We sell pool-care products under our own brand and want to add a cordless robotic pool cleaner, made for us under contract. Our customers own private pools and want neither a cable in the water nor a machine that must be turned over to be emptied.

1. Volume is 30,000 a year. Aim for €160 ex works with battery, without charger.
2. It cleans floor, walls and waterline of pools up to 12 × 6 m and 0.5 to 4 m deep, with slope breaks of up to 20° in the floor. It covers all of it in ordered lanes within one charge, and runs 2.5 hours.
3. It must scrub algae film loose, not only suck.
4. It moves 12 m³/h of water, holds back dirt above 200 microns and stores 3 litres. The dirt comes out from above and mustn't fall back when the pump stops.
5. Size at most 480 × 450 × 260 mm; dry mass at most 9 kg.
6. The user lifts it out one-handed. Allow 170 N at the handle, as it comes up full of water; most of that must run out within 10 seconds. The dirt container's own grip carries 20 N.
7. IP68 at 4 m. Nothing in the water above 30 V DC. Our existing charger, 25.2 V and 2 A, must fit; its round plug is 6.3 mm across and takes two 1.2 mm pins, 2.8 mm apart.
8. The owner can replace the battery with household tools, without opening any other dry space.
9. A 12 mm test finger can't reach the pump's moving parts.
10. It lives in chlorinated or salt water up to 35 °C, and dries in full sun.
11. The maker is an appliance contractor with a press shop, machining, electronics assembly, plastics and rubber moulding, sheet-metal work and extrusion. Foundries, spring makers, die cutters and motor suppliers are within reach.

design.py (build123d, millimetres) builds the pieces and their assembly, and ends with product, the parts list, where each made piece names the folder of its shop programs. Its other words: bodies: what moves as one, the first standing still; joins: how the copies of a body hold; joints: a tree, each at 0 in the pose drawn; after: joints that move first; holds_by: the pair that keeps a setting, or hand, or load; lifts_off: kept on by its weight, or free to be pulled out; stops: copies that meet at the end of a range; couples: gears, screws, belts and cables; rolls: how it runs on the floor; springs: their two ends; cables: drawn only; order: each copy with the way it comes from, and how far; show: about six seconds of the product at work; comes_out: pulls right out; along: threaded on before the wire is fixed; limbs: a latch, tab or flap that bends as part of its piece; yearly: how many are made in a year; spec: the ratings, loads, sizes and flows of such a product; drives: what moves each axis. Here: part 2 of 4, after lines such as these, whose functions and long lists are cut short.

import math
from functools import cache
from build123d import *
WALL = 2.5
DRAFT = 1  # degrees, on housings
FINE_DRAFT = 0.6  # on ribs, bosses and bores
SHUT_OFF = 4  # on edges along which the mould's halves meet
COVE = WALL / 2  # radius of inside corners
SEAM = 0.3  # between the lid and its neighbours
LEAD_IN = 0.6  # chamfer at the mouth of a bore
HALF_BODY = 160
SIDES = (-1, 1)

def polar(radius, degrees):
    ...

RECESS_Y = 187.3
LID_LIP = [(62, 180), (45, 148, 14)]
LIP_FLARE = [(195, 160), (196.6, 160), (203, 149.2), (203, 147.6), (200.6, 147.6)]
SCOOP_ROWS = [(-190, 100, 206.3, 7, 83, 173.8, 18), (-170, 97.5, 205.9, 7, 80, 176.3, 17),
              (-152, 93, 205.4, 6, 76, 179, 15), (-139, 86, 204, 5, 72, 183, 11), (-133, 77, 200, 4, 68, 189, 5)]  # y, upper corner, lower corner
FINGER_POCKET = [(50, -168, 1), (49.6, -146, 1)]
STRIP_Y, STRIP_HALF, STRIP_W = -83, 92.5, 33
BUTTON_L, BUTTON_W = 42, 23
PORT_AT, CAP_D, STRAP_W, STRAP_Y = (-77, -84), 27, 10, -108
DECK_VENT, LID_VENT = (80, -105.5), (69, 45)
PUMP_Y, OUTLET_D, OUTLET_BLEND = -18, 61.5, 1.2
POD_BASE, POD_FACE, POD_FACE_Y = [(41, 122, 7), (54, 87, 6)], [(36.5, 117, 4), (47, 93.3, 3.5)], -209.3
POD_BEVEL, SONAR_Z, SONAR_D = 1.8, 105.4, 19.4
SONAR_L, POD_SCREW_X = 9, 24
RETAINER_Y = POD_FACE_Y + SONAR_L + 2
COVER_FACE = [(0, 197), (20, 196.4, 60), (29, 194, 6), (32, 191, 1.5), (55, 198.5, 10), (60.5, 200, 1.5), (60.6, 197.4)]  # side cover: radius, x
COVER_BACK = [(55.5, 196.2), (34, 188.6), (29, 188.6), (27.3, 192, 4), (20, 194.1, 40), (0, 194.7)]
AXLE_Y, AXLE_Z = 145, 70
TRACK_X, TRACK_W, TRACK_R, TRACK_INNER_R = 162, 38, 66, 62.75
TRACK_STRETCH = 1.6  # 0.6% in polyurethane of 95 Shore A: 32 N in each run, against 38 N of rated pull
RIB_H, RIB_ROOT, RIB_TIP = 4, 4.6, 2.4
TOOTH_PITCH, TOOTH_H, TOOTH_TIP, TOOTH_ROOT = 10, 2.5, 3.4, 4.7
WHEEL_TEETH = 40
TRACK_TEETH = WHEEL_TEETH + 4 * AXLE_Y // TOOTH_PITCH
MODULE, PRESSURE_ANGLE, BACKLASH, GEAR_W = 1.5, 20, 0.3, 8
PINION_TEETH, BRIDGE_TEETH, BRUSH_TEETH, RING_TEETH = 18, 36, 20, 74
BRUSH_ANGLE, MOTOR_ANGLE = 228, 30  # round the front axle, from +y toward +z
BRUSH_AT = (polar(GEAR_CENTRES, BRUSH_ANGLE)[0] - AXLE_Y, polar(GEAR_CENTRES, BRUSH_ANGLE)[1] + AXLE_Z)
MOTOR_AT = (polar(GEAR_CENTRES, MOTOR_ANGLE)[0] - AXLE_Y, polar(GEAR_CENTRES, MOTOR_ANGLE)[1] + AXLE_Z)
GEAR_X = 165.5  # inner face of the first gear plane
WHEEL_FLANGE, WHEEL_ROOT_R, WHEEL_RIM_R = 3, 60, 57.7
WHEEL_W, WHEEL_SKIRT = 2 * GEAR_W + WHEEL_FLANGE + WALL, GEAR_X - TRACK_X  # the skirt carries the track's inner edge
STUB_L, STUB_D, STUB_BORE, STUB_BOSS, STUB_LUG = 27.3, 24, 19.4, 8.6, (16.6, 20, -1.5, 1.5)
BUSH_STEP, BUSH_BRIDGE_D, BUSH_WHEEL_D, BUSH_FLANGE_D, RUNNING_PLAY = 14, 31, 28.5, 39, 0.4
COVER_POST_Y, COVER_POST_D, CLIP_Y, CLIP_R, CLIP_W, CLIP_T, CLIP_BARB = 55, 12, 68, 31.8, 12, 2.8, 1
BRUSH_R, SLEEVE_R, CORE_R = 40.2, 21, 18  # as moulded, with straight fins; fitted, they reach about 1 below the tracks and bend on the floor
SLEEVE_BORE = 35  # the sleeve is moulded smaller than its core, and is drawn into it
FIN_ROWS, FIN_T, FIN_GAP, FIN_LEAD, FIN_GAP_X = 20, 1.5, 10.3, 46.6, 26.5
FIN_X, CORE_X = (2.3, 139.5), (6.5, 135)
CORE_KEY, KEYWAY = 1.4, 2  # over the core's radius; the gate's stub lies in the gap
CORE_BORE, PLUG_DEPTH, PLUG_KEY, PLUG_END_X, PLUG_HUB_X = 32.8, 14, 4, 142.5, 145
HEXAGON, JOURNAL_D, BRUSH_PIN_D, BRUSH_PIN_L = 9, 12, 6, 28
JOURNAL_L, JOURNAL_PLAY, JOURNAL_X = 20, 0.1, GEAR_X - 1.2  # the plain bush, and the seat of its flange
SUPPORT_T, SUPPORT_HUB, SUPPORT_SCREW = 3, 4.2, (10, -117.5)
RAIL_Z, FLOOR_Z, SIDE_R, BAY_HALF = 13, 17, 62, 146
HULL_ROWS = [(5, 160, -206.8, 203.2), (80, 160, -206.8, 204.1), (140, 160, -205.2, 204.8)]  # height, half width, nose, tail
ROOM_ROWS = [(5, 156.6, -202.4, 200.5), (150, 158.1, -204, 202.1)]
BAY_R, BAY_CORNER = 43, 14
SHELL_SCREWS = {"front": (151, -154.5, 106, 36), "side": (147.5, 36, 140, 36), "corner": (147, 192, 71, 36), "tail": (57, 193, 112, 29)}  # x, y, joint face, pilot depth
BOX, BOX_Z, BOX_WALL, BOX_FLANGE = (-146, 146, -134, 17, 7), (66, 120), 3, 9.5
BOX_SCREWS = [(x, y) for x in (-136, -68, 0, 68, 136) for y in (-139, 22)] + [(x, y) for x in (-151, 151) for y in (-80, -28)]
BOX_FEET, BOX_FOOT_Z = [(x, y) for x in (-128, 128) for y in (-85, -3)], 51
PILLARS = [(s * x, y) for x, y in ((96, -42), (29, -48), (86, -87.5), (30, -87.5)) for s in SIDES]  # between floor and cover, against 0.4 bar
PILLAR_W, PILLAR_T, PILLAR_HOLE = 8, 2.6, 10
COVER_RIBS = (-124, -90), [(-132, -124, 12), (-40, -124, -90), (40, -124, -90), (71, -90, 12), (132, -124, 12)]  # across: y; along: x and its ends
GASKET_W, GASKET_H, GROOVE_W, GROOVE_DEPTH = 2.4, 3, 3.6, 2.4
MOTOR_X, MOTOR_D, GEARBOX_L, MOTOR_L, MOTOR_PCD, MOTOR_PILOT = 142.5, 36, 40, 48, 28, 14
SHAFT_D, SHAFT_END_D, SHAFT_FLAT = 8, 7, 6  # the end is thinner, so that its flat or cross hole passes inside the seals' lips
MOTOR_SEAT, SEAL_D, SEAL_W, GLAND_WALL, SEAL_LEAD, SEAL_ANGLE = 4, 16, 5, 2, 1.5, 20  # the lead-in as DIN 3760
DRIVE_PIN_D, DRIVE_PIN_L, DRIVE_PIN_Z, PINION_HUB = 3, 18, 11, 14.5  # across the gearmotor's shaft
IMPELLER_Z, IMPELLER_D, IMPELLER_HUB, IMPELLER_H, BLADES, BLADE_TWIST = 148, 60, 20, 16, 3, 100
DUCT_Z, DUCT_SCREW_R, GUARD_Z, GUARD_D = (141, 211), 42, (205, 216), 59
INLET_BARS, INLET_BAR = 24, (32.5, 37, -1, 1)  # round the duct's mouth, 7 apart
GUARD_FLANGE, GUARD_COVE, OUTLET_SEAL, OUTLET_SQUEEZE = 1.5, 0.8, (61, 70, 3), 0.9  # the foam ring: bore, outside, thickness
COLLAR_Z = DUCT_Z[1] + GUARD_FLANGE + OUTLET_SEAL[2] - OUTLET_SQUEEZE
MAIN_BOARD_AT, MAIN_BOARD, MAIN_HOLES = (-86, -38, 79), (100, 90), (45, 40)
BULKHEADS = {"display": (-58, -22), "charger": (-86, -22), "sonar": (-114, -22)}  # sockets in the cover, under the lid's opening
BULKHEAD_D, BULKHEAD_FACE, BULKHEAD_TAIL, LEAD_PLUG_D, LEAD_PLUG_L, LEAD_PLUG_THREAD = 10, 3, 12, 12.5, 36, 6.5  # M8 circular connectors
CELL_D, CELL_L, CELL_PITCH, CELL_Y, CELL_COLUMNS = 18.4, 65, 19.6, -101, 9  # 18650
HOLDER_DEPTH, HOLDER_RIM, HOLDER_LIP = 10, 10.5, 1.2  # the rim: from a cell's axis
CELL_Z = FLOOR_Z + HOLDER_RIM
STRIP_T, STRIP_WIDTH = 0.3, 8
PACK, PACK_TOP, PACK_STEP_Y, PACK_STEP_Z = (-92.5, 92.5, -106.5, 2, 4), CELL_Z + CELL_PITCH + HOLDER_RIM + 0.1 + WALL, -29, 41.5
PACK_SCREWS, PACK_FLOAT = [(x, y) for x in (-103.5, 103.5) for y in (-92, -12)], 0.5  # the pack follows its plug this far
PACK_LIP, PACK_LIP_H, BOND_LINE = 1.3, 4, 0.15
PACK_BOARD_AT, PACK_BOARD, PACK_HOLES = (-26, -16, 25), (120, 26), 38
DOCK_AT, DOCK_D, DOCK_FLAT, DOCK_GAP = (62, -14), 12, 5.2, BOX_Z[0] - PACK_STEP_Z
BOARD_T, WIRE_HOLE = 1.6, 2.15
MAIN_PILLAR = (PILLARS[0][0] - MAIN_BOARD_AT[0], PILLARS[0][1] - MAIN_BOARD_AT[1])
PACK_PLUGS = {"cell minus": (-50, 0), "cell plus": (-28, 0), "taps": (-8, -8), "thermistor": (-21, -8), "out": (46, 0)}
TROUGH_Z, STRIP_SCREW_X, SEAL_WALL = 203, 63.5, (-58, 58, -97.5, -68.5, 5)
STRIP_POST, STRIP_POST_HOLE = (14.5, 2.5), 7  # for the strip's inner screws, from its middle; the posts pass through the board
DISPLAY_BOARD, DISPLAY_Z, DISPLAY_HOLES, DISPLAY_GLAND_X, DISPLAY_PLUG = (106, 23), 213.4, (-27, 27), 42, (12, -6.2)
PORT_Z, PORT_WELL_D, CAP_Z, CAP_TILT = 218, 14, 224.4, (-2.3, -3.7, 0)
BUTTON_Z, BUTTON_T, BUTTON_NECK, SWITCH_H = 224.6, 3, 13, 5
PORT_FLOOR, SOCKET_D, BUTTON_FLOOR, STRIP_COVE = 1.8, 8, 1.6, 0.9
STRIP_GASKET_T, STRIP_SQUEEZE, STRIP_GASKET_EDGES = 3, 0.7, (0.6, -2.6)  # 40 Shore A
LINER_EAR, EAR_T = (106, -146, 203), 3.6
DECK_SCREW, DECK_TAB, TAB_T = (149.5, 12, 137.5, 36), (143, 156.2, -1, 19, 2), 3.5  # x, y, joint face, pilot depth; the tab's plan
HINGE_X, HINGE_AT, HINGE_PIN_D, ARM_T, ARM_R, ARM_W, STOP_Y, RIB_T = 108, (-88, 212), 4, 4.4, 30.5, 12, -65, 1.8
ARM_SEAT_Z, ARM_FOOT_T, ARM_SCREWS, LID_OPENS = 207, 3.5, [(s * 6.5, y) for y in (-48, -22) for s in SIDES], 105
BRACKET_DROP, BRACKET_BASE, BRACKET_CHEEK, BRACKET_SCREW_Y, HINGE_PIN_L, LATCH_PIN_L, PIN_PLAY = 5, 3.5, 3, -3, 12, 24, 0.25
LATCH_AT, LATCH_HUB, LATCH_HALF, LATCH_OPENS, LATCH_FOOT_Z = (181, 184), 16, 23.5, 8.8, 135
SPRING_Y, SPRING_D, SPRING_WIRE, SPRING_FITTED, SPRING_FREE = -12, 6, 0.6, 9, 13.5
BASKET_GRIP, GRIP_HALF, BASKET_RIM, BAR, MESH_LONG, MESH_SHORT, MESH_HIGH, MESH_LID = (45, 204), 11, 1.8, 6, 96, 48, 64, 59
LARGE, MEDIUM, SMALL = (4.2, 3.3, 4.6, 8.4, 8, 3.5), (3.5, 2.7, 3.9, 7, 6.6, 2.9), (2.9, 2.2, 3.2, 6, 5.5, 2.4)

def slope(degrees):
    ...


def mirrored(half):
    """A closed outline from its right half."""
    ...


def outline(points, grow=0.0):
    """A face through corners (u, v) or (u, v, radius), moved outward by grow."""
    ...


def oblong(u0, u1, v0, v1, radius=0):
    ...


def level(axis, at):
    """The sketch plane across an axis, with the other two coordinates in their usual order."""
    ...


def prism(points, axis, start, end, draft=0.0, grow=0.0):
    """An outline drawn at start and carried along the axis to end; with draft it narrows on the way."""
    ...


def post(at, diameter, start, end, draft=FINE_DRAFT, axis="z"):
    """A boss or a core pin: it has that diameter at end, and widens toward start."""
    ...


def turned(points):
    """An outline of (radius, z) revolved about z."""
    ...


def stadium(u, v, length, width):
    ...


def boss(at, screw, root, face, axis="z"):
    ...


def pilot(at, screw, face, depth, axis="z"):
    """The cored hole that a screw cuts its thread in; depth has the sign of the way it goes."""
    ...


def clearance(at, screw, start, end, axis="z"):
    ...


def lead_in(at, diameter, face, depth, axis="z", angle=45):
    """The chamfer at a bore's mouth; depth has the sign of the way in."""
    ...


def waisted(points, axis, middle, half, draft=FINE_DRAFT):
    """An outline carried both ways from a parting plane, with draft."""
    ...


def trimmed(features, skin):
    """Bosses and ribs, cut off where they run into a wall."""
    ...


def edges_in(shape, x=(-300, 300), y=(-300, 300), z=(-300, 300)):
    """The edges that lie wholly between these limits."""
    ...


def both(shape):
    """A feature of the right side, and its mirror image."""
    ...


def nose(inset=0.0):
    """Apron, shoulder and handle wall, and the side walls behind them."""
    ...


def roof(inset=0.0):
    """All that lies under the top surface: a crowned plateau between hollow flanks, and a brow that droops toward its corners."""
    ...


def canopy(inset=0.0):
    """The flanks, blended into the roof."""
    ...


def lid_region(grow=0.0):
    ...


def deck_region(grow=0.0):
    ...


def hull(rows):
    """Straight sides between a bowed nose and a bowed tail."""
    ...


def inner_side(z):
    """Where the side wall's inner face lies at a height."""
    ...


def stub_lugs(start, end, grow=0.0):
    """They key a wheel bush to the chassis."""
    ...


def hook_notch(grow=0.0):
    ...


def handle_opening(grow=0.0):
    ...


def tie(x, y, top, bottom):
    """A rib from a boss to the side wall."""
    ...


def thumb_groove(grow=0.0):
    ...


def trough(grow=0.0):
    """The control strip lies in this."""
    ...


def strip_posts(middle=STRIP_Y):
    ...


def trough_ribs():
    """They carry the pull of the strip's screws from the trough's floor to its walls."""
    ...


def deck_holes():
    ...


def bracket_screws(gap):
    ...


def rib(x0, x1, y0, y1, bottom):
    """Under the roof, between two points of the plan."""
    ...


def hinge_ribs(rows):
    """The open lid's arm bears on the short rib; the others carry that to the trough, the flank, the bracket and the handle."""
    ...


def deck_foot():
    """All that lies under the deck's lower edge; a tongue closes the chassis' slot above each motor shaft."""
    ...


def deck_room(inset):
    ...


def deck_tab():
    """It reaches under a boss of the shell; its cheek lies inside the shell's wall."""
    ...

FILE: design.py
def make_deck():
    """The whole nose: deck, handle wall, shoulder and apron."""
    hinge_bosses = [(HINGE_X + x, HINGE_AT[0] + y) for x, y in bracket_screws(ARM_T + 0.6)]
    flange = prism([(DECK_TAB[0] - 0.2, 120), (170, 120), (170, 200), (DECK_TAB[0] - 1.2, 200)], "y", -30, 30) - deck_region(-WALL)  # it carries the tab
    with BuildPart() as deck:
        add(canopy() & nose() & deck_region(-SEAM / 2))
        add([lid_region(SEAM), deck_foot(), hook_notch(), thumb_groove(), trough()], mode=Mode.SUBTRACT)
        add(deck_room(WALL).cut(*both(flange)), mode=Mode.SUBTRACT)
        add(handle_opening(), mode=Mode.SUBTRACT)
        # tabs, and bosses for the chassis' front screws, the handle liner and the hinges
        x, y, joint, depth = SHELL_SCREWS["front"]
        seats = [((x, y), LARGE, joint, depth), (LINER_EAR[:2], MEDIUM, LINER_EAR[2], 15), *[(at, SMALL, HINGE_AT[1] - BRACKET_DROP, 10.5) for at in hinge_bosses]]
        front = trimmed([boss((x, y), LARGE, 185, joint), tie(x, y, 160, joint + 18)], nose(WALL / 2))
        upper = trimmed([boss(at, screw, 232, z) for at, screw, z, _ in seats[1:]] + hinge_ribs([x for x, _ in hinge_bosses]), canopy(WALL / 2))
        add([f for feature in (deck_tab(), *front, *upper, *trough_ribs()) for f in both(feature)])
        add([h for at, screw, z, depth in seats for h in both(pilot(at, screw, z, depth))] + deck_holes(), mode=Mode.SUBTRACT)
    return deck.part


def outlet(grow=0.0):
    """The opening in the lid, and with grow the collar round it."""
    return post((0, PUMP_Y), OUTLET_D + 2 * grow, 232, COLLAR_Z - (0 if grow else 1), DRAFT)


def lid_outline(grow=0.0):
    return lid_region(grow) + prism(mirrored(LID_LIP), "y", RECESS_Y + 1 - grow, 214, grow=grow)


def make_lid():
    latch_y, latch_z = LATCH_AT
    with BuildPart() as lid:
        add(canopy() & lid_outline(-0.1))
        add(canopy(WALL), mode=Mode.SUBTRACT)
        add(prism(oblong(-70, 70, 140, LIP_FLARE[0][1] - 2), "y", 180, 220), mode=Mode.SUBTRACT)
        add(prism(LIP_FLARE, "x", -70, 70) & prism(mirrored(LID_LIP), "y", 180, 220, grow=-0.3))  # the grip flares out
        # collar, ribs and bosses
        seats = [((HINGE_X + x, y), ARM_SEAT_Z, 5.4 - y / 10) for x, y in ARM_SCREWS]
        seats += [((x, latch_y + y), latch_z - BRACKET_DROP, 15) for x, y in bracket_screws(LATCH_HUB + 0.6)[1:]]
        features = [outlet(2.2), *[b for at, z, _ in seats for b in both(boss(at, SMALL, 225, z))]]
        features += [prism(oblong(-110, 110, y - 0.9, y + 0.9), "z", 228, z, FINE_DRAFT) for y, z in ((35, 209), (130, 201))]
        features += both(rib(BASKET_GRIP[0] - 15, BASKET_GRIP[0] - 15, 36, 129, BASKET_GRIP[1] + 0.5))  # these hold the basket down, for it floats
        (left, front), *_, (right, rear) = ARM_SCREWS
        features += [r for x in (left, right) for r in both(rib(HINGE_X + x, HINGE_X + x, front, 36, ARM_SEAT_Z + 0.3))]
        features += [r for y in (front, rear) for r in both(rib(HINGE_X - 24, HINGE_X + 24, y, y, ARM_SEAT_Z + 0.6))]
        stop_y, stop_z = latch_y + SPRING_Y, latch_z + SPRING_FITTED - BRACKET_DROP + 3.2  # for the latch's tail
        features.append(prism(oblong(-6, 6, stop_y - 1, stop_y + 1), "z", 210, stop_z, FINE_DRAFT))
        add(trimmed(features, canopy(WALL / 2)))
        add([outlet(), *both(post(LID_VENT, 2, 222, 212)), *[h for at, z, depth in seats for h in both(pilot(at, SMALL, z, depth))]], mode=Mode.SUBTRACT)
        mouth = lid.edges().filter_by(lambda e: all(abs(math.hypot((e @ k).X, (e @ k).Y - PUMP_Y) - OUTLET_D / 2) < 0.5 and (e @ k).Z > COLLAR_Z + 1 for k in (0, 0.5, 1)))
        fillet(mouth, OUTLET_BLEND)
    return lid.part


def scoop(grow=0.0):
    first, last = SCOOP_ROWS[0][0], SCOOP_ROWS[-1][0]
    sections = [level("y", y + grow * (y - first) / (last - first)) * outline(mirrored([row[:3], row[3:]]), grow) for y, *row in SCOOP_ROWS]
    return Solid.make_loft([section.outer_wire() for section in sections])


def finger_pocket(grow=0.0):
    """Behind the handle's upper lip: the fingers hook into it."""
    return prism(mirrored(FINGER_POCKET), "z", 230, 200, FINE_DRAFT, grow)


def liner_ear_hole():
    return clearance(LINER_EAR[:2], MEDIUM, LINER_EAR[2] - 5, LINER_EAR[2] + 1)


def make_handle_liner():
    (x, y, z), (half, front, _) = LINER_EAR, FINGER_POCKET[0]
    with BuildPart() as liner:
        add(handle_opening(-0.25) & nose(0.7))  # the rim, in the deck's opening
        add(handle_opening(3) & nose(WALL + 0.15))  # the flange behind the wall
        add(nose(2 * WALL), mode=Mode.SUBTRACT)
        add(scoop(2.3) & nose(1.5 * WALL))
        add(both((prism(oblong(x - 19, x + 6, z - EAR_T, z), "y", y - 34, y + 6, FINE_DRAFT, 34 * slope(FINE_DRAFT)) & nose(1.5 * WALL)).solid()))
        add(finger_pocket(2) & canopy(WALL + 0.3))
        add(handle_opening(3) & nose(1.5 * WALL) & prism(oblong(-half - 2.3, half + 2.3, -180, front + 1), "z", 205, 215))  # fills in behind the flange
        add([scoop(), finger_pocket(), *both(liner_ear_hole())], mode=Mode.SUBTRACT)
    return liner.part


def cover_body(profile):
    """A section swept round the side cover's outline. z points outward from the chassis wall."""
    section = outline([(r, x - HALF_BODY, *rest) for r, x, *rest in profile])
    straight = Solid.extrude(Plane.YZ.offset(-AXLE_Y) * section, (2 * AXLE_Y, 0, 0))
    end = Solid.revolve(Plane.YZ.offset(-AXLE_Y) * section, 180, Axis((-AXLE_Y, 0, 0), (0, 0, 1)))
    return straight.fuse(straight.mirror(Plane.XZ), end, end.mirror(Plane.YZ))


def clip_catch(way):
    """How far inside the chassis' outer face the upper or lower clips catch."""
    return inner_side(AXLE_Z + way * CLIP_R) - HALF_BODY - 0.15


def make_side_cover():
    valley = COVER_BACK[1][1] - HALF_BODY
    with BuildPart() as cover:
        add(cover_body(COVER_FACE + COVER_BACK))
        for u in SIDES:  # posts, and clips whose ramps let go when the cover is prised
            at = (u * COVER_POST_Y, 0)
            add(post(at, COVER_POST_D, COVER_BACK[-1][1] - HALF_BODY + 0.5, 0) - post(at, COVER_POST_D - 4.2, -1, COVER_BACK[-1][1] - HALF_BODY - 0.3))
            for v in SIDES:
                catch = clip_catch(v)
                hook = [(CLIP_R, valley + 0.5), (CLIP_R, catch), (CLIP_R + CLIP_BARB, catch - CLIP_BARB / 2), (CLIP_R + CLIP_BARB, catch - 1.1),
                        (CLIP_R - 0.8, catch - 4), (CLIP_R - 2.2, catch - 4), (CLIP_R - CLIP_T - 0.1, valley + 0.5)]
                add(prism([(v * r, z) for r, z in hook], "x", u * CLIP_Y - 7, u * CLIP_Y + 7)
                    & prism(oblong(u * CLIP_Y - CLIP_W / 2, u * CLIP_Y + CLIP_W / 2, -40, 40), "z", valley + 1, -10, FINE_DRAFT))
    return cover.part


def make_sensor_pod():
    with BuildPart() as pod:
        with BuildSketch(level("y", POD_FACE_Y)):
            add(outline(mirrored(POD_FACE)))
        with BuildSketch(level("y", POD_FACE_Y + POD_BEVEL)):
            add(outline(mirrored(POD_BASE)))
        loft(ruled=True)
        add(prism(mirrored(POD_BASE), "y", POD_FACE_Y + POD_BEVEL, -203))
        add(hull(HULL_ROWS), mode=Mode.SUBTRACT)
        add([post((0, SONAR_Z), SONAR_D + 4, POD_FACE_Y + 1, POD_FACE_Y + SONAR_L, DRAFT, "y"),
             *both(boss((POD_SCREW_X, SONAR_Z), SMALL, POD_FACE_Y + 1, RETAINER_Y - 0.2, "y"))])
        add([post((0, SONAR_Z), SONAR_D + 0.3, POD_FACE_Y + SONAR_L + 1, POD_FACE_Y - 1, DRAFT, "y"),
             *both(pilot((POD_SCREW_X, SONAR_Z), SMALL, RETAINER_Y - 0.2, -8.5, "y"))], mode=Mode.SUBTRACT)
    return pod.part


def make_sensor_retainer():
    plan = stadium(0, SONAR_Z, 2 * POD_SCREW_X + 16, SONAR_D + 10)
    with BuildPart() as retainer:
        add(prism(plan, "y", -207, RETAINER_Y + WALL, DRAFT) & hull(ROOM_ROWS))
        add(prism(plan, "y", -208, RETAINER_Y, DRAFT, -2), mode=Mode.SUBTRACT)
        add([post((0, SONAR_Z), LEAD_PLUG_D + 1.5, RETAINER_Y - 1, RETAINER_Y + 4, axis="y"),
             *both(clearance((POD_SCREW_X, SONAR_Z), SMALL, RETAINER_Y - 1, RETAINER_Y + 4, "y"))], mode=Mode.SUBTRACT)
    return retainer.part


# ---------------------------------------------------------------- tracks, wheels and gears; z is the axle, pointing outward
def round_the_track(tooth):
    """The place of a tooth on the track, counted from its tip: x points outward from the line between the axles. The pitch is even along the middle of the band."""
    end, middle = AXLE_Y - TRACK_STRETCH, (TRACK_R + TRACK_INNER_R) / 2
    bend, half_loop = math.pi * middle, math.pi * middle + 2 * end
    half, run = divmod(bend / 2 + tooth * 2 * half_loop / TRACK_TEETH, half_loop)
    place = Location((-end, 0), 270 - math.degrees(run / middle)) if run <= bend else Location((run - bend - end, 0), 90)
    return Location((0, 0), 180 * half) * place


def tooth_rows():
    """Where the track's two rows of teeth begin and end; the wheels' flange runs between them."""
    flange = WHEEL_SKIRT + GEAR_W
    return (0.5, flange - 0.5), (flange + WHEEL_FLANGE + 0.5, WHEEL_SKIRT + WHEEL_W + 0.5)


def track_teeth(row, start, end, draft=0.0, grow=0.0):
    """The outer row stands half a pitch on, so that the mould reaches the ends of both."""
    section = mirrored([(TOOTH_ROOT / 2 + 0.13, TRACK_INNER_R + 0.5), (TOOTH_TIP / 2, TRACK_INNER_R - TOOTH_H)])
    tooth = prism(section, "z", start, end, draft, grow).rotate(Axis.Z, -90)
    return [round_the_track(k + row / 2) * tooth for k in range(TRACK_TEETH)]


def make_track():
    rib = prism(mirrored([(RIB_ROOT / 2, TRACK_R - 0.5), (RIB_TIP / 2, TRACK_R + RIB_H, 0.6)]), "z", 0, TRACK_W).rotate(Axis.Z, -90)
    rib = rib & prism([(TRACK_R - 1, 0), (TRACK_R + RIB_H + 0.01, 0, RIB_H), (TRACK_R + RIB_H + 0.01, TRACK_W, RIB_H), (TRACK_R - 1, TRACK_W)], "y", -5, 5)
    with BuildPart() as track:
        with BuildSketch():
            SlotCenterToCenter(2 * (AXLE_Y - TRACK_STRETCH), 2 * TRACK_R)
            SlotCenterToCenter(2 * (AXLE_Y - TRACK_STRETCH), 2 * TRACK_INNER_R, mode=Mode.SUBTRACT)
        extrude(amount=TRACK_W)
        add([round_the_track(k) * rib for k in range(0, TRACK_TEETH, 2)])
        add([tooth for row, ends in enumerate(tooth_rows()) for tooth in track_teeth(row, *ends)])
    return track.part


def gear_outline(teeth, ring=False):
    """Involute teeth, one of them on x. For a ring gear: the shape of its hole."""
    pitch = MODULE * teeth / 2
    base = pitch * math.cos(math.radians(PRESSURE_ANGLE))
    root, tip = (pitch - 0.9 * MODULE, pitch + 1.25 * MODULE) if ring else (pitch - 1.25 * MODULE, pitch + MODULE)
    involute = lambda r: math.tan(a := math.acos(base / r)) - a
    half = lambda r: math.degrees((math.pi * MODULE + (BACKLASH if ring else -BACKLASH)) / (4 * pitch) + involute(pitch) - involute(max(r, base)))
    start, step = max(root, base), 360 / teeth
    edges = []
    for k in range(teeth):
        flanks = [[polar(r, k * step + s * half(r)) for r in (start, (start + tip) / 2, tip)] for s in SIDES]
        feet = [polar(root, k * step + s * half(root)) for s in SIDES]
        edges += [Edge.make_three_point_arc(*flank) for flank in flanks]
        edges += [Edge.make_line(foot, flank[0]) for foot, flank in zip(feet, flanks) if root < base]
        edges += [Edge.make_line(flanks[0][2], flanks[1][2]), Edge.make_line(feet[1], polar(root, (k + 1) * step - half(root)))]
    return Face(Wire(edges))


def make_wheel():
    rim_r, web_z = TRACK_INNER_R, WHEEL_W - WALL
    hub_z = HALF_BODY + BUSH_STEP + 0.2 - GEAR_X
    gap = [(WHEEL_ROOT_R, -2.1), (rim_r + 1, -3.4), (rim_r + 1, 3.4), (WHEEL_ROOT_R, 2.1)]
    with BuildPart() as wheel:
        with BuildSketch(Plane.XZ):
            add(outline([(0, -WHEEL_SKIRT), (rim_r - 0.15, -WHEEL_SKIRT), (rim_r, GEAR_W), (rim_r - 0.15, WHEEL_W), (0, WHEEL_W)]))
        revolve(axis=Axis.Z)
        with PolarLocations(0, WHEEL_TEETH):  # gaps for the track's teeth
            add(prism(gap, "z", -WHEEL_SKIRT, GEAR_W, FINE_DRAFT, 0.15), mode=Mode.SUBTRACT)
        with PolarLocations(0, WHEEL_TEETH, 180 / WHEEL_TEETH):
            add(prism(gap, "z", WHEEL_W, GEAR_W + WHEEL_FLANGE, FINE_DRAFT, 0.15), mode=Mode.SUBTRACT)
        add(post((0, 0), 2 * WHEEL_RIM_R, -WHEEL_SKIRT, web_z - GEAR_W, 1.5), mode=Mode.SUBTRACT)
        with BuildSketch(Plane.XY.offset(web_z - GEAR_W)):  # the ring gear
            add(gear_outline(RING_TEETH, ring=True))
        extrude(amount=GEAR_W, mode=Mode.SUBTRACT)
        add(post((0, 0), BUSH_WHEEL_D + 5.6, web_z, hub_z))
        fillet(edges_in(wheel, x=(-20, 20), y=(-20, 20), z=(web_z, web_z)), COVE)
        add([post((0, 0), BUSH_WHEEL_D + RUNNING_PLAY, hub_z, WHEEL_W), lead_in((0, 0), BUSH_WHEEL_D + RUNNING_PLAY, hub_z, LEAD_IN)], mode=Mode.SUBTRACT)
        with BuildSketch(Plane.XY.offset(web_z)):  # grit washes out through these
            with PolarLocations(27, 6, 30):
                Circle(5)
        extrude(amount=WALL, mode=Mode.SUBTRACT)
    return wheel.part


def make_wheel_bush():
    step = lambda d, length: d / 2 + length * slope(FINE_DRAFT)
    with BuildPart() as bush:
        with BuildSketch(Plane.XZ):
            add(outline([(0, 0), (BUSH_FLANGE_D / 2, 0), (BUSH_FLANGE_D / 2, 1.5), (step(BUSH_BRIDGE_D, BUSH_STEP - 1.5), 1.5), (BUSH_BRIDGE_D / 2, BUSH_STEP),
                         (step(BUSH_WHEEL_D, STUB_L - BUSH_STEP), BUSH_STEP), (BUSH_WHEEL_D / 2, STUB_L - 0.4), (BUSH_WHEEL_D / 2 - 0.4, STUB_L), (0, STUB_L)]))
        revolve(axis=Axis.Z)
        add([post((0, 0), STUB_D + 0.15, -1, STUB_L), lead_in((0, 0), STUB_D, 0, 1.5), *stub_lugs(-1, 2, 0.15)], mode=Mode.SUBTRACT)
    return bush.part


def make_wheel_disc():
    with BuildPart() as disc:
        Cylinder(BUSH_WHEEL_D / 2 + 3, WALL, align=(Align.CENTER, Align.CENTER, Align.MIN))
        with BuildSketch():  # keys between the stub's ribs
            Circle(STUB_BORE / 2)
            Circle(STUB_BORE / 2 - 2.2, mode=Mode.SUBTRACT)
            with PolarLocations(0, 2, 0, 180):
                Rectangle(STUB_D, 2, mode=Mode.SUBTRACT)
        extrude(amount=-2.5)
        Hole(LARGE[2] / 2)
    return disc.part

def make_bridge_gear():
    hub = (HALF_BODY + 1.7 - GEAR_X, HALF_BODY + BUSH_STEP - 0.1 - GEAR_X)
    with BuildPart() as gear:
        with BuildSketch():
            add(gear_outline(BRIDGE_TEETH))
        extrude(amount=GEAR_W - 1)
        add(post((0, 0), MODULE * BRIDGE_TEETH - 8.6, -1, GEAR_W - 1 - WALL), mode=Mode.SUBTRACT)
        add(post((0, 0), BUSH_BRIDGE_D + 5.2, hub[1], hub[0]))
        add([post((0, 0), BUSH_BRIDGE_D + RUNNING_PLAY, *hub), lead_in((0, 0), BUSH_BRIDGE_D + RUNNING_PLAY, hub[0], LEAD_IN)], mode=Mode.SUBTRACT)
    return gear.part


def d_hole(start, end, fit=0.0, draft=0.0):
    """Of a shaft's end with a flat toward +x."""
    flat = prism(oblong(-SHAFT_D, SHAFT_FLAT - SHAFT_END_D / 2 + fit / 2, -SHAFT_D, SHAFT_D), "z", start, end, draft, abs(end - start) * slope(draft))
    return post((0, 0), SHAFT_END_D + fit, start, end, draft) & flat


def drive_pin_hole(fit=0.0):
    """Across the pinion's hub, along x."""
    return post((0, DRIVE_PIN_Z), DRIVE_PIN_D + fit, -DRIVE_PIN_L, DRIVE_PIN_L, 0, "x")


def make_pinion():
    """The cross pin bears on two lugs, with 5 MPa at the rated torque and 12 at the current limit."""
    with BuildPart() as pinion:
        with BuildSketch():
            add(gear_outline(PINION_TEETH))
        extrude(amount=GEAR_W)
        add(post((0, 0), 18.6, -1, GEAR_W - WALL) - post((0, 0), SHAFT_END_D + 5, GEAR_W, -2), mode=Mode.SUBTRACT)
        add([post((0, 0), SHAFT_END_D + 4.4, GEAR_W, PINION_HUB), prism(oblong(-DRIVE_PIN_L / 2, DRIVE_PIN_L / 2, -3.5, 3.5, 1), "z", GEAR_W, PINION_HUB, FINE_DRAFT)])
        add([post((0, 0), SHAFT_END_D + 0.05, 0, GEAR_W - 0.5, 0), post((0, 0), SHAFT_END_D + 0.05, PINION_HUB, GEAR_W - 0.5), lead_in((0, 0), SHAFT_END_D, 0, LEAD_IN),
             drive_pin_hole(0.05), lead_in((0, DRIVE_PIN_Z), DRIVE_PIN_D, DRIVE_PIN_L / 2, -0.4, "x")], mode=Mode.SUBTRACT)
    return pinion.part


def hexagon(across):
    return [polar(across / math.sqrt(3), 60 * k) for k in range(6)]


def make_brush_gear():
    shoulder, end = PLUG_HUB_X + 0.1 - GEAR_X, PLUG_END_X - 16 - GEAR_X
    flange = GEAR_W + 2
    with BuildPart() as gear:
        with BuildSketch():
            add(gear_outline(PINION_TEETH))
        extrude(amount=GEAR_W)
        add(post((0, 0), MODULE * (BRUSH_TEETH + 2) + 0.3, GEAR_W, flange, 1.5))
        with BuildSketch(Plane.XY.offset(flange)):
            add(gear_outline(BRUSH_TEETH))
        extrude(amount=GEAR_W)
        add(post((0, 0), 23.6, flange, flange + GEAR_W + 0.3))  # this rim meets the wheel's web before the flange meets the ring's teeth
        r = JOURNAL_D / 2 - JOURNAL_PLAY / 2  # a true cylinder; two narrow flats keep the mould's seams off the bush
        journal = turned([(0, 0), (r, 0), (r, shoulder + 0.4), (r - 0.4, shoulder), (0, shoulder)]) & prism(oblong(0.1 - r, r - 0.1, -2 * r, 2 * r), "z", shoulder, 0)
        add([journal, prism(hexagon(HEXAGON), "z", shoulder, end, FINE_DRAFT)])
        add([post((0, 0), 20.4, 2 * GEAR_W + 3, flange), post((0, 0), 18, GEAR_W + 3, WALL),
             post((0, 0), 6.4, WALL + 1, shoulder + 2), post((0, 0), 4.2, shoulder + 3, end + 2)], mode=Mode.SUBTRACT)
    return gear.part


def meshing(angle, teeth, toward, others):
    """Where a tooth of the next gear stands, if a tooth of this one stands at angle and the next lies toward."""
    lag = (angle - toward + 180 / teeth) % (360 / teeth) - 180 / teeth
    return toward + 180 - lag * teeth / others + 180 / others


BRUSH_TURN = BRUSH_ANGLE - BRUSH_ANGLE % (360 / RING_TEETH) * RING_TEETH / BRUSH_TEETH
BRIDGE_TURN = meshing(BRUSH_TURN, PINION_TEETH, BRUSH_ANGLE - 180, BRIDGE_TEETH)
MOTOR_TURN = meshing(BRIDGE_TURN, BRIDGE_TEETH, MOTOR_ANGLE, PINION_TEETH)


# ---------------------------------------------------------------- brush; z runs outward from the robot's middle
def core_keys(grow=0.0):
    middle = sum(CORE_X) / 2
    return waisted(oblong(-CORE_R - CORE_KEY - grow, CORE_R + CORE_KEY + grow, -1.7 - grow, 1.7 + grow), "z", middle, middle - CORE_X[0] + grow)


@cache
def right_sleeve():
    fins = []
    for row in range(FIN_ROWS):
        angle = row * 360 / FIN_ROWS
        gap = (FIN_GAP_X + FIN_LEAD * (162 - angle) / 360) % FIN_LEAD
        for k in range(-1, 3):
            start, end = max(gap + k * FIN_LEAD + FIN_GAP / 2, FIN_X[0]), min(gap + (k + 1) * FIN_LEAD - FIN_GAP / 2, FIN_X[1])
            if min(end, CORE_X[1]) - max(start, CORE_X[0]) > 3:
                blade = prism([(SLEEVE_R - 1, start), (BRUSH_R, start, 2), (BRUSH_R, end, 2), (SLEEVE_R - 1, end)], "y", -FIN_T / 2, FIN_T / 2)
                fins.append(blade.rotate(Axis.Z, angle - BRUSH_TURN))
    with BuildPart() as sleeve:
        add(post((0, 0), 2 * SLEEVE_R, *CORE_X, 0))
        add(fins)
        add([post((0, 0), SLEEVE_BORE, *CORE_X, 0), prism(oblong(-CORE_R - KEYWAY, CORE_R + KEYWAY, -1.8, 1.8), "z", *CORE_X)], mode=Mode.SUBTRACT)
    return sleeve.part


def make_right_sleeve():
    return right_sleeve()


def make_left_sleeve():
    with BuildPart() as sleeve:
        add(right_sleeve().mirror(Plane.XZ))
    return sleeve.part


def make_brush_core():
    start, end = CORE_X
    middle, lean = (start + end) / 2, (end - start) / 2 * slope(FINE_DRAFT)
    with BuildPart() as core:
        add([turned([(0, start), (CORE_R, start), (CORE_R + lean, middle), (CORE_R, end), (0, end)]), core_keys()])
        add(turned([(0, start - 1), (CORE_BORE / 2, start - 1), (CORE_BORE / 2, start), (CORE_BORE / 2 - lean, middle),
                    (CORE_BORE / 2, end), (CORE_BORE / 2, end + 1), (0, end + 1)]), mode=Mode.SUBTRACT)
        add([prism(oblong(-PLUG_KEY / 2, PLUG_KEY / 2, -CORE_R - 2, CORE_R + 2), "z", z, z + way * 8, DRAFT, 0.15)
             for z, way in ((start, 1), (end, -1))], mode=Mode.SUBTRACT)
    return core.part


def plug_spigot(face, way):
    """The part of a plug that is pushed into the core, with its two keys."""
    end = face + way * PLUG_DEPTH
    spigot = post((0, 0), CORE_BORE + 0.05 - 2 * PLUG_DEPTH * slope(FINE_DRAFT), face, end)
    return spigot + prism(oblong(-PLUG_KEY / 2, PLUG_KEY / 2, 0.2 - CORE_R, CORE_R - 0.2), "z", face, face + way * 7.5, DRAFT)


def make_inner_plug():
    face, back = CORE_X[0], SUPPORT_HUB + 0.3
    with BuildPart() as plug:
        add([post((0, 0), 2 * CORE_R + 3.4, face, back, 0), plug_spigot(face, 1)])  # its flange keeps the sleeve on
        add(post((0, 0), CORE_BORE - 4.4, face + PLUG_DEPTH + 1, face) - post((0, 0), BRUSH_PIN_D + 5, face - 1, face + PLUG_DEPTH + 2), mode=Mode.SUBTRACT)
        fillet(edges_in(plug, x=(-15, 15), y=(-15, 15), z=(face, face)), COVE)
        add([post((0, 0), BRUSH_PIN_D + 0.2, 0, face + PLUG_DEPTH + 1), lead_in((0, 0), BRUSH_PIN_D + 0.5, back, LEAD_IN)], mode=Mode.SUBTRACT)
    return plug.part


def make_outer_plug():
    face, web = CORE_X[1], PLUG_END_X - 2.2
    with BuildPart() as plug:
        add([post((0, 0), 2 * SLEEVE_R + 4, web, PLUG_END_X, 0), post((0, 0), 2 * CORE_R - 0.4, web, face), plug_spigot(face, -1)])
        add(post((0, 0), HEXAGON + 6, web, PLUG_HUB_X))  # takes the end thrust on the plain bush
        add(post((0, 0), CORE_BORE - 4, face - PLUG_DEPTH - 1, web) - post((0, 0), HEXAGON + 5.4, web + 1, face - PLUG_DEPTH - 2), mode=Mode.SUBTRACT)
        fillet(edges_in(plug, x=(-CORE_R, CORE_R), y=(-CORE_R, CORE_R), z=(web, PLUG_END_X)), COVE)
        add([prism(hexagon(HEXAGON + 0.25), "z", PLUG_HUB_X, face - PLUG_DEPTH - 1, FINE_DRAFT), lead_in((0, 0), HEXAGON, PLUG_HUB_X, -1)], mode=Mode.SUBTRACT)
    return plug.part


def support_holes():
    return both(clearance(SUPPORT_SCREW, MEDIUM, FLOOR_Z - WALL - 1, FLOOR_Z + 1))


def make_centre_support():
    y, z = BRUSH_AT
    back, top, foot = y + BAY_R - 0.6, z + BAY_R + WALL, FLOOR_Z - WALL
    plate = [(y - 13, z - 12, 12), (y + 14, z - 12, 20), (back - 10, foot), (back, foot),
             (back - 0.4, z + BAY_R - 0.4, BAY_R - 0.5), (y - 2, z + BAY_R - 0.4), (y - 10, z + 30, 20)]
    with BuildPart() as support:
        add(prism(plate, "x", -SUPPORT_T / 2, SUPPORT_T / 2))
        add(prism(oblong(y - 2, y + 7.5, z + 30, top, 1), "x", -SUPPORT_T / 2, SUPPORT_T / 2))  # tongue in the hood's slot
        add(both(post(BRUSH_AT, BRUSH_PIN_D + 6, 0, SUPPORT_HUB, axis="x")))
        add(waisted(oblong(back - 6, SUPPORT_SCREW[1] + 5, foot - 0.1, FLOOR_Z), "x", 0, SUPPORT_SCREW[0] + 5.5))  # foot
        add(both(post(SUPPORT_SCREW, MEDIUM[3], FLOOR_Z - 1, FLOOR_Z, 0)))
        add([post(BRUSH_AT, BRUSH_PIN_D - 0.02, -6, 6, 0, "x"), *both(lead_in(BRUSH_AT, BRUSH_PIN_D, SUPPORT_HUB, -LEAD_IN, "x")), *support_holes()], mode=Mode.SUBTRACT)
    return support.part


# ---------------------------------------------------------------- motor box and pump
def motor_screws():
    return [polar(MOTOR_PCD / 2, 45 + 90 * k) for k in range(4)]


def box_body(inset=0.0):
    x0, x1, y0, y1, corner = BOX
    low, high = BOX_Z
    walls = prism(oblong(*BOX), "z", high + bool(inset), low + inset, FINE_DRAFT, -inset)
    return walls.fillet(6 - inset, walls.edges().group_by(Axis.Z)[0])


def gasket_ring(width, start, end):
    middle = 0.2 - BOX_WALL + 1 + GROOVE_W / 2
    return prism(oblong(*BOX), "z", start, end, grow=middle + width / 2) - prism(oblong(*BOX), "z", start - 1, end + 1, grow=middle - width / 2)


def seal_seat(at, face, depth, axis, cored=False):
    """From a motor's face outward: the hole for its pilot, a shoulder, and a bore of that depth with its lead-in. Cored: before it is reamed."""
    mouth = face + WALL + depth + SEAL_LEAD
    return [post(at, MOTOR_PILOT + 0.1, face, face + WALL, 0, axis), post(at, SEAL_D - cored, mouth, face + WALL, FINE_DRAFT * cored, axis),
            lead_in(at, SEAL_D, mouth, -SEAL_LEAD, axis, SEAL_ANGLE)]


def motor_bores(cored=False):
    """Through the right end wall: the gearbox's screws, and the seat of the bearing and two seals."""
    y, z = MOTOR_AT
    return [*seal_seat(MOTOR_AT, MOTOR_X, 3 * SEAL_W, "x", cored), *[post((y + u, z + v), 3.3, MOTOR_X, MOTOR_X + MOTOR_SEAT + 1, 0, "x") for u, v in motor_screws()]]


def dock_shank(start, end, fit=0.0):
    """The thread of either half of the battery's connector: a flat toward -x clocks it in its wall."""
    return post((0, 0), DOCK_D + 2 * fit, start, end, 0) & prism(oblong(-DOCK_FLAT - fit / 2, DOCK_D, -DOCK_D, DOCK_D), "z", start, end)


def pillar():
    """Cross-shaped; it ends 0.1 under the cover, which thus seats on the flange."""
    low, high = BOX_Z[0] + BOX_WALL - 0.5, BOX_Z[1] - 0.1
    first, second = (prism(oblong(-a / 2, a / 2, -b / 2, b / 2), "z", low, high, FINE_DRAFT) for a, b in ((PILLAR_W, PILLAR_T), (PILLAR_T, PILLAR_W)))
    return first + second


def board_holes(at, reach):
    return [(at[0] + u * reach[0], at[1] + v * reach[1]) for u in SIDES for v in SIDES]


def make_motor_box(cored=False):
    low, high = BOX_Z
    y, z = MOTOR_AT
    with BuildPart() as box:
        add([box_body(), prism(oblong(*BOX), "z", high, high - 4, DRAFT, BOX_FLANGE)])
        fillet(edges_in(box, x=BOX[:2], y=BOX[2:4], z=(high - 4, high - 4)), COVE)
        add([boss(at, MEDIUM, high - 1, high - 12) for at in BOX_SCREWS] + [boss(at, LARGE, low + 1, BOX_FOOT_Z) for at in BOX_FEET])
        add(both(post(MOTOR_AT, MOTOR_D + 0.5, MOTOR_X + 1, MOTOR_X + MOTOR_SEAT, 3, "x"))
            + both(post(MOTOR_AT, SEAL_D + 2 * GLAND_WALL, MOTOR_X + 1, MOTOR_X + WALL + 3 * SEAL_W + SEAL_LEAD, axis="x")))
        add(box_body(BOX_WALL), mode=Mode.SUBTRACT)
        add([seat for u, v in motor_screws() for seat in both(post((y + u, z + v), 6, MOTOR_X + 1, MOTOR_X, 0, "x"))])  # the gearbox bears on these
        with Locations(*PILLARS):
            add(pillar())
        add([boss(at, SMALL, low + 1, MAIN_BOARD_AT[2]) for at in board_holes(MAIN_BOARD_AT, MAIN_HOLES)])
        add([gasket_ring(GROOVE_W, high - GROOVE_DEPTH, high + 1), Location(DOCK_AT) * dock_shank(low - 1, low + 4, 0.1),
             *[h for bore in motor_bores(cored) for h in both(bore)]], mode=Mode.SUBTRACT)
        add([pilot(at, MEDIUM, high, -10.7) for at in BOX_SCREWS] + [pilot(at, LARGE, BOX_FOOT_Z, 15) for at in BOX_FEET]
            + [pilot(at, SMALL, MAIN_BOARD_AT[2], -9.5) for at in board_holes(MAIN_BOARD_AT, MAIN_HOLES)], mode=Mode.SUBTRACT)
    return box.part


def make_box_gasket():
    with BuildPart() as gasket:
        add(gasket_ring(GASKET_W, 0, GASKET_H))
    return gasket.part


def duct_screws():
    return [(x, PUMP_Y + y) for x, y in (polar(DUCT_SCREW_R, 45 + 90 * k) for k in range(4))]


def make_box_cover():
    low, top = BOX_Z[1], BOX_Z[1] + BOX_WALL
    pump = (0, PUMP_Y)
    with BuildPart() as cover:
        add(prism(oblong(*BOX), "z", low, top, DRAFT, BOX_FLANGE))
        add(prism(oblong(*BOX), "z", low, low - 7, 2, -BOX_WALL - 0.3) - prism(oblong(*BOX), "z", low - 8, low, DRAFT, -BOX_WALL - 2.2))  # locates it, and keeps it flat on the gasket
        add([prism(oblong(-140, 140, y - 1, y + 1), "z", top, top + 7, DRAFT) for y in COVER_RIBS[0]])
        add([prism(oblong(x - 1, x + 1, *ends), "z", top, top + 6.9, DRAFT) for x, *ends in COVER_RIBS[1]])
        add([post(pump, SEAL_D + 2 * GLAND_WALL, top, low + WALL + 2 * SEAL_W + SEAL_LEAD), *[boss(at, MEDIUM, top, DUCT_Z[0]) for at in duct_screws()]])
        with Locations(pump), PolarLocations(0, INLET_BARS, 180 / INLET_BARS):  # they keep fingers from the impeller
            add(prism(oblong(*INLET_BAR), "z", top, DUCT_Z[0] - 0.2, FINE_DRAFT))
        add([*seal_seat(pump, low, 2 * SEAL_W, "z"), *[post((x, PUMP_Y + y), 3.3, low, top, 0) for x, y in motor_screws()]], mode=Mode.SUBTRACT)
        add([post(at, BULKHEAD_D + 0.2, low, top, 0) for at in BULKHEADS.values()] + [post(at, MEDIUM[2], low, top, 0) for at in BOX_SCREWS]
            + [pilot(at, MEDIUM, DUCT_Z[0], -18) for at in duct_screws()], mode=Mode.SUBTRACT)
    return cover.part


def blade(lower=False):
    """One of the impeller's blades; or all that lies under its middle surface."""
    inner, outer = IMPELLER_HUB / 2 - 2, IMPELLER_D / 2
    section = [(inner, -1.4), polar(outer, -6), polar(outer, 6), (inner, 1.4)]
    if lower:
        section = [(0, 0), (outer + 9, 0), *[polar(outer + 9, a) for a in (40, 80, 115)]]
    lap = (360 / BLADES - BLADE_TWIST) / 2 * lower
    sector = prism([(0, 0), *[polar(outer + 5, k * (BLADE_TWIST + 2 * lap) / 4 - lap) for k in range(5)]], "z", -1, IMPELLER_H + 1, SHUT_OFF * lower, 0.6 * lower)
    return Solid.extrude_linear_with_rotation(outline(section), (0, 0, 0), (0, 0, IMPELLER_H), BLADE_TWIST) & sector


def under_blades():
    return [blade(lower=True).rotate(Axis.Z, 360 * k / BLADES) for k in range(BLADES)]


def make_impeller():
    with BuildPart() as impeller:
        add(post((0, 0), IMPELLER_HUB, 0, IMPELLER_H + 1, DRAFT))  # the hub tapers upward over the blades, and downward under them
        add(under_blades(), mode=Mode.SUBTRACT)
        add([zone & post((0, 0), IMPELLER_HUB - 0.7, IMPELLER_H + 1, -1, DRAFT) for zone in under_blades()]
            + [post((0, 0), IMPELLER_HUB - 0.8, IMPELLER_H, -1, DRAFT)])
        with PolarLocations(0, BLADES):
            add(blade())
        add(post((0, 0), IMPELLER_HUB - 4, -2, IMPELLER_H - 1.5) - post((0, 0), SHAFT_END_D + 4.4, IMPELLER_H, -3), mode=Mode.SUBTRACT)
        add([d_hole(-1, IMPELLER_H - 1.5, 0.05, FINE_DRAFT), post((0, 0), 4.3, 0, IMPELLER_H + 2, 0)], mode=Mode.SUBTRACT)
    return impeller.part


def duct_section():
    (low, high), seat = DUCT_Z, GUARD_Z[0]
    bore, tips = IMPELLER_D / 2 + 1.3, IMPELLER_Z + IMPELLER_H + 2
    return [(bore + 3, low), (bore, low + 4, 5), (bore - 0.25, tips), (GUARD_D / 2 - 1.2, seat),
            (GUARD_D / 2, seat), (GUARD_D / 2 + (high - seat) * slope(FINE_DRAFT), high, GUARD_COVE + 0.1), (GUARD_D / 2 + 1.9, high),
            (bore + 2.2, tips), (bore + 2.5, low + 6), (bore + 5, low + WALL), (bore + 5, low)]


def make_pump_duct():
    low = DUCT_Z[0]
    with BuildPart() as duct:
        with BuildSketch(Plane.XZ):
            add(outline(duct_section()))
        revolve(axis=Axis.Z)
        with BuildSketch(Plane.XY.offset(low)):
            with PolarLocations(DUCT_SCREW_R, 4, 45):
                add(outline([(-7, -6), (5, -5, 4.5), (5, 5, 4.5), (-7, 6)]))
                Circle(MEDIUM[2] / 2, mode=Mode.SUBTRACT)
        extrude(amount=WALL)
    return duct.part


def make_outlet_guard():
    height, radius = GUARD_Z[1] - GUARD_Z[0], GUARD_D / 2
    seat, flange = DUCT_Z[1] - GUARD_Z[0], OUTLET_SEAL[1] / 2  # the flange carries the lid's seal
    with BuildPart() as guard:
        with BuildSketch(Plane.XZ):
            add(outline([(radius - 1.6, 0), (radius, 0), (radius + seat * slope(FINE_DRAFT), seat, GUARD_COVE), (flange, seat), (flange, seat + GUARD_FLANGE),
                         (radius + 0.2, seat + GUARD_FLANGE, GUARD_COVE), (radius + 0.1, height), (radius - 1.8, height)]))
        revolve(axis=Axis.Z)
        with BuildSketch(Plane.XY.offset(height - 0.5)):
            for r in (20.5, 12):
                Circle(r + 0.75)
                Circle(r - 0.75, mode=Mode.SUBTRACT)
            Circle(3.5)
            with PolarLocations(0, 4, 0, 180):
                Rectangle(GUARD_D - 2, 1.5)
        extrude(amount=-3)
    return guard.part


def make_outlet_seal():
    """The lid's collar shuts on it, so that the jet doesn't run back into the hull."""
    bore, outside, thickness = OUTLET_SEAL
    with BuildPart() as seal:
        with BuildSketch():
            Circle(outside / 2)
            Circle(bore / 2, mode=Mode.SUBTRACT)
        extrude(amount=thickness)
    return seal.part


# ---------------------------------------------------------------- battery
def cell_places():
    """x, z and the way that the plus pole points, for six groups of three in series."""
    return [((k - CELL_COLUMNS // 2) * CELL_PITCH, CELL_Z + row * CELL_PITCH, (-1, 1)[(k // 3 + row) % 2]) for row in (0, 1) for k in range(CELL_COLUMNS)]


def pack_body(inset=0.0):
    """It steps down over the protection board; its upper edges are round."""
    x0, x1, y0, y1, corner = PACK
    steps = [(y0 - 5, FLOOR_Z - 5), (y1 + 5, FLOOR_Z - 5), (y1 + 5, PACK_STEP_Z), (PACK_STEP_Y, PACK_STEP_Z, COVE),
             (PACK_STEP_Y - 0.4, PACK_TOP, 4), (y0 - 5, PACK_TOP)]
    body = (prism(oblong(*PACK), "z", FLOOR_Z - bool(inset), PACK_TOP + 1, DRAFT, -inset) & prism(steps, "x", x0 - 5, x1 + 5, grow=-inset)).solid()
    rim = edges_in(body, z=(PACK_STEP_Z - inset, PACK_TOP)).filter_by(lambda e: abs(e.center().X) > x1 - 5 or not y0 + 5 < e.center().Y < y1 - 5)
    return body.fillet(3.2 - inset, rim)


def make_cell_holder():
    """One at each end of the cells: it keeps them 1.2 apart, and carries the water's pressure from the tray to the case. z = 0 is the cells' end."""
    half_x, half_y = (CELL_COLUMNS - 1) * CELL_PITCH / 2 + HOLDER_RIM, CELL_PITCH / 2 + HOLDER_RIM
    plan, bore = oblong(-half_x, half_x, -half_y, half_y, 7), CELL_D + 0.05
    with BuildPart() as holder:
        add(waisted(plan, "z", 0, HOLDER_DEPTH) & prism(oblong(-100, 100, -30, 30), "z", -HOLDER_LIP, HOLDER_DEPTH))
        add(prism(oblong(-100, 100, 3.5 - half_y, half_y - 3.5), "z", -2, 0), mode=Mode.SUBTRACT)  # leaves two lips that the cells stop on
        with GridLocations(CELL_PITCH, CELL_PITCH, CELL_COLUMNS, 2):
            add([post((0, 0), bore, HOLDER_DEPTH, 0), lead_in((0, 0), bore + 0.1, HOLDER_DEPTH, -0.3, angle=30)], mode=Mode.SUBTRACT)
        with GridLocations(CELL_PITCH, 0, CELL_COLUMNS - 1, 1):  # ways for the sense wires
            add(post((0, 0), 6.4, HOLDER_DEPTH, 0), mode=Mode.SUBTRACT)
        with GridLocations(CELL_PITCH, 2 * half_y - 5.6, CELL_COLUMNS - 1, 2):
            add(post((0, 0), 2.8, HOLDER_DEPTH, 0), mode=Mode.SUBTRACT)
        with GridLocations(2 * half_x - 5.6, 0, 2, 1):
            add(post((0, 0), 2.8, HOLDER_DEPTH, 0), mode=Mode.SUBTRACT)
    return holder.part


def pack_lip(inner):
    """A lip on the tray, that far outside the case's wall."""
    low, high = FLOOR_Z, FLOOR_Z + PACK_LIP_H
    return prism(oblong(*PACK), "z", low, high, DRAFT, inner + PACK_LIP) - prism(oblong(*PACK), "z", high, low, DRAFT, inner + PACK_LIP_H * slope(DRAFT))


def make_battery_tray():
    x, y, z = PACK_BOARD_AT
    stop = CELL_Y + CELL_L + HOLDER_LIP + 0.15
    with BuildPart() as tray:
        with BuildSketch(Plane.XY.offset(FLOOR_Z)):
            add(outline(oblong(-PACK_SCREWS[-1][0] - 6, PACK_SCREWS[-1][0] + 6, PACK[2] - 4.5, PACK[3] + 4.5, 6)))
            with Locations(*PACK_SCREWS):
                Circle(MEDIUM[0] / 2 + PACK_FLOAT, mode=Mode.SUBTRACT)
        extrude(amount=-WALL)
        add([pack_lip(BOND_LINE), pack_lip(-WALL - BOND_LINE - PACK_LIP)])  # the case's rim stands between them, in a bed of adhesive
        add([boss((x + s * PACK_HOLES, y), SMALL, FLOOR_Z, z) for s in SIDES])
        add(prism(oblong(-80, 80, stop, stop + 1.8), "z", FLOOR_Z, FLOOR_Z + 3, DRAFT))  # holds the cells endwise
        add([pilot((x + s * PACK_HOLES, y), SMALL, z, -8.6) for s in SIDES], mode=Mode.SUBTRACT)
    return tray.part


def make_battery_case():
    with BuildPart() as case:
        add(pack_body())
        add([pack_body(WALL), Location(DOCK_AT) * dock_shank(PACK_STEP_Z - 4, PACK_STEP_Z + 1, 0.1)], mode=Mode.SUBTRACT)
    return case.part


def strip_outline(columns, rows):
    half = (columns - 1) * CELL_PITCH / 2 + STRIP_WIDTH / 2, (rows - 1) * CELL_PITCH / 2 + STRIP_WIDTH / 2
    return oblong(-half[0], half[0], -half[1], half[1], 1.5)


def make_cell_strip(columns, rows=1):
    with BuildPart() as strip:
        with BuildSketch():
            add(outline(strip_outline(columns, rows)))
        extrude(amount=STRIP_T)
    return strip.part


def make_board(size, holes, others=()):
    with BuildPart() as board:
        with BuildSketch():
            RectangleRounded(*size, 3)
            for at, diameter in [(at, SMALL[2]) for at in holes] + list(others):
                with Locations(at):
                    Circle(diameter / 2, mode=Mode.SUBTRACT)
        extrude(amount=BOARD_T)
    return board.part


def make_main_board():
    return make_board(MAIN_BOARD, board_holes((0, 0), MAIN_HOLES), [(MAIN_PILLAR, PILLAR_HOLE)])


def make_protection_board():
    return make_board(PACK_BOARD, [(s * PACK_HOLES, 0) for s in SIDES], [(PACK_PLUGS[name], WIRE_HOLE) for name in ("cell minus", "cell plus")])


def make_display_board():
    return make_board(DISPLAY_BOARD, [(x, 0) for x in DISPLAY_HOLES], [(at, STRIP_POST_HOLE) for at in strip_posts(0)])


# ---------------------------------------------------------------- control strip
def button_seat(grow=0.0):
    return prism(stadium(0, STRIP_Y, BUTTON_L, BUTTON_W), "z", 230, BUTTON_Z - grow, DRAFT, grow + 0.1)


def port_well(grow=0.0):
    return post(PORT_AT, PORT_WELL_D + 2 * grow, 230, PORT_Z - grow)


def strip_holes():
    return [post((0, STRIP_Y), BUTTON_NECK, BUTTON_Z + 1, BUTTON_Z - 3), post(PORT_AT, 8.2, PORT_Z + 1, PORT_Z - 3)]


def strip_webs():
    """They lead the screws' pull into the wall on the gasket: from the end bosses above the gasket, and from the posts above the board."""
    (_, end, front, rear, _), x = SEAL_WALL, STRIP_POST[0]
    return [*both(rib(end - 0.5, STRIP_SCREW_X - MEDIUM[3] / 2, STRIP_Y, STRIP_Y, TROUGH_Z + STRIP_GASKET_T + 0.5)),
            *both(rib(x, x, front + RIB_T, rear - RIB_T, DISPLAY_Z + BOARD_T + 1))]


def make_control_strip():
    foot = TROUGH_Z + STRIP_GASKET_T - STRIP_SQUEEZE
    with BuildPart() as strip:
        add(trough(-0.25) & roof())
        add([button_seat(), port_well()], mode=Mode.SUBTRACT)
        add(roof(2).cut(button_seat(BUTTON_FLOOR), port_well(PORT_FLOOR)), mode=Mode.SUBTRACT)
        # the wall round the board, and bosses
        wall = prism(oblong(*SEAL_WALL), "z", 230, foot, FINE_DRAFT) - prism(oblong(*SEAL_WALL), "z", foot - 1, 231, FINE_DRAFT, -1.7)
        seats = [((s * STRIP_SCREW_X, STRIP_Y), MEDIUM, TROUGH_Z, 19) for s in SIDES] + [((x, STRIP_Y), SMALL, DISPLAY_Z + BOARD_T, 9) for x in DISPLAY_HOLES]
        seats += [(at, SMALL, TROUGH_Z, 19) for at in strip_posts()]
        add(trimmed([wall], roof(1)))
        fillet(strip.edges(Select.NEW), STRIP_COVE)
        add(trimmed([*strip_webs(), *[boss(at, screw, 230, z) for at, screw, z, _ in seats]], roof(1) - button_seat(BUTTON_FLOOR / 2)))
        add([*strip_holes(), *[pilot(at, screw, z, depth) for at, screw, z, depth in seats]], mode=Mode.SUBTRACT)
    return strip.part


def make_strip_gasket():
    with BuildPart() as gasket:
        with BuildSketch():
            add(outline(oblong(*SEAL_WALL), STRIP_GASKET_EDGES[0]))
            add(outline(oblong(*SEAL_WALL), STRIP_GASKET_EDGES[1]), mode=Mode.SUBTRACT)
        extrude(amount=STRIP_GASKET_T)
    return gasket.part


def make_button():
    """It is moulded into the control strip, and bonds to its seat all over. z = 0 is the floor of that seat."""
    stem = DISPLAY_Z + BOARD_T + SWITCH_H + 0.2 - BUTTON_Z  # under 4 m of water it presses with half the switch's force at most
    neck, floor, skin = BUTTON_NECK / 2, -BUTTON_FLOOR, BUTTON_T - 2
    with BuildPart() as button:
        add(button_seat().moved(Location((0, -STRIP_Y, -BUTTON_Z))) & prism(oblong(-30, 30, -20, 20), "z", 0, BUTTON_T))
        fillet(button.edges().group_by(Axis.Z)[-1], 0.3)
        add([strip_holes()[0].moved(Location((0, -STRIP_Y, -BUTTON_Z))) & post((0, 0), 20, 0, floor, 0),
             post((0, 0), 2 * neck + 3, floor, floor - 1.4, 3)])  # locks under the strip
        add(post((0, 0), 2 * neck - 3, floor - 2, skin, DRAFT), mode=Mode.SUBTRACT)
        add(post((0, 0), 4, skin, stem, DRAFT))
    return button.part


def make_charging_cap():
    """z = 0 is the face that lies on the strip."""
    reach, plug = STRAP_Y - PORT_AT[1], PORT_WELL_D / 2 + 0.35
    strap = [(-8, 4.6), (-8, 6), (reach - 1, 5.2, 2.5), (reach - 1, -3), (reach - 2, -3), (reach - 2, -3.6),
             (reach - 0.6, -6), (reach + 0.6, -6), (reach + 2, -3.6), (reach + 2, -3), (reach + 1, -3), (reach + 1, 3.6, 0.8)]
    with BuildPart() as cap:
        with BuildSketch(Plane.XZ):
            add(outline([(0, 1), (plug - 1.8, 1), (plug - 1.8, -3), (plug - 0.6, -3), (plug, -2.2), (plug, 0),
                         (CAP_D / 2, 0), (CAP_D / 2, 3, 0.8), (9.5, 3.2), (9.5, 4.2), (11, 4.2), (11, 5.8, 0.5), (0, 5.8)]))
        revolve(axis=Axis.Z)
        add(prism(strap, "x", 0.2 - STRAP_W / 2, STRAP_W / 2 - 0.2))
    return cap.part


# ---------------------------------------------------------------- hinges and latch; the pin lies along x through the origin
def make_bracket(gap, slot):
    base, half = -BRACKET_DROP - BRACKET_BASE, bracket_screws(gap)[1][0] + 3.5
    with BuildPart() as bracket:
        with BuildSketch(Plane.XY.offset(base)):
            add(outline([(-half, 4.5, 2), (half, 4.5, 2), (half, -7, 3), (6, SPRING_Y - 4, 2), (-6, SPRING_Y - 4, 2), (-half, -7, 3)]))
            if slot:
                add(outline(oblong(-gap / 2, gap / 2, -slot, 6)), mode=Mode.SUBTRACT)
            with Locations(*bracket_screws(gap)):
                Circle(SMALL[2] / 2, mode=Mode.SUBTRACT)
        extrude(amount=BRACKET_BASE)
        cheek = prism([(-6.5, -BRACKET_DROP), (4.5, -BRACKET_DROP), (4.3, 4.3, 4), (-4.5, 4.3, 4)], "x", gap / 2, gap / 2 + BRACKET_CHEEK)
        add(both(cheek & prism(oblong(gap / 2, gap / 2 + BRACKET_CHEEK, -9, 9), "z", -BRACKET_DROP, 5, FINE_DRAFT)))
        add([post((0, 0), HINGE_PIN_D + PIN_PLAY, -half, half, 0, "x"), lead_in((0, 0), HINGE_PIN_D + PIN_PLAY, gap / 2 + BRACKET_CHEEK, -0.4, "x")], mode=Mode.SUBTRACT)
    return bracket.part


def make_hinge_bracket():
    return make_bracket(ARM_T + 0.6, 11.5)
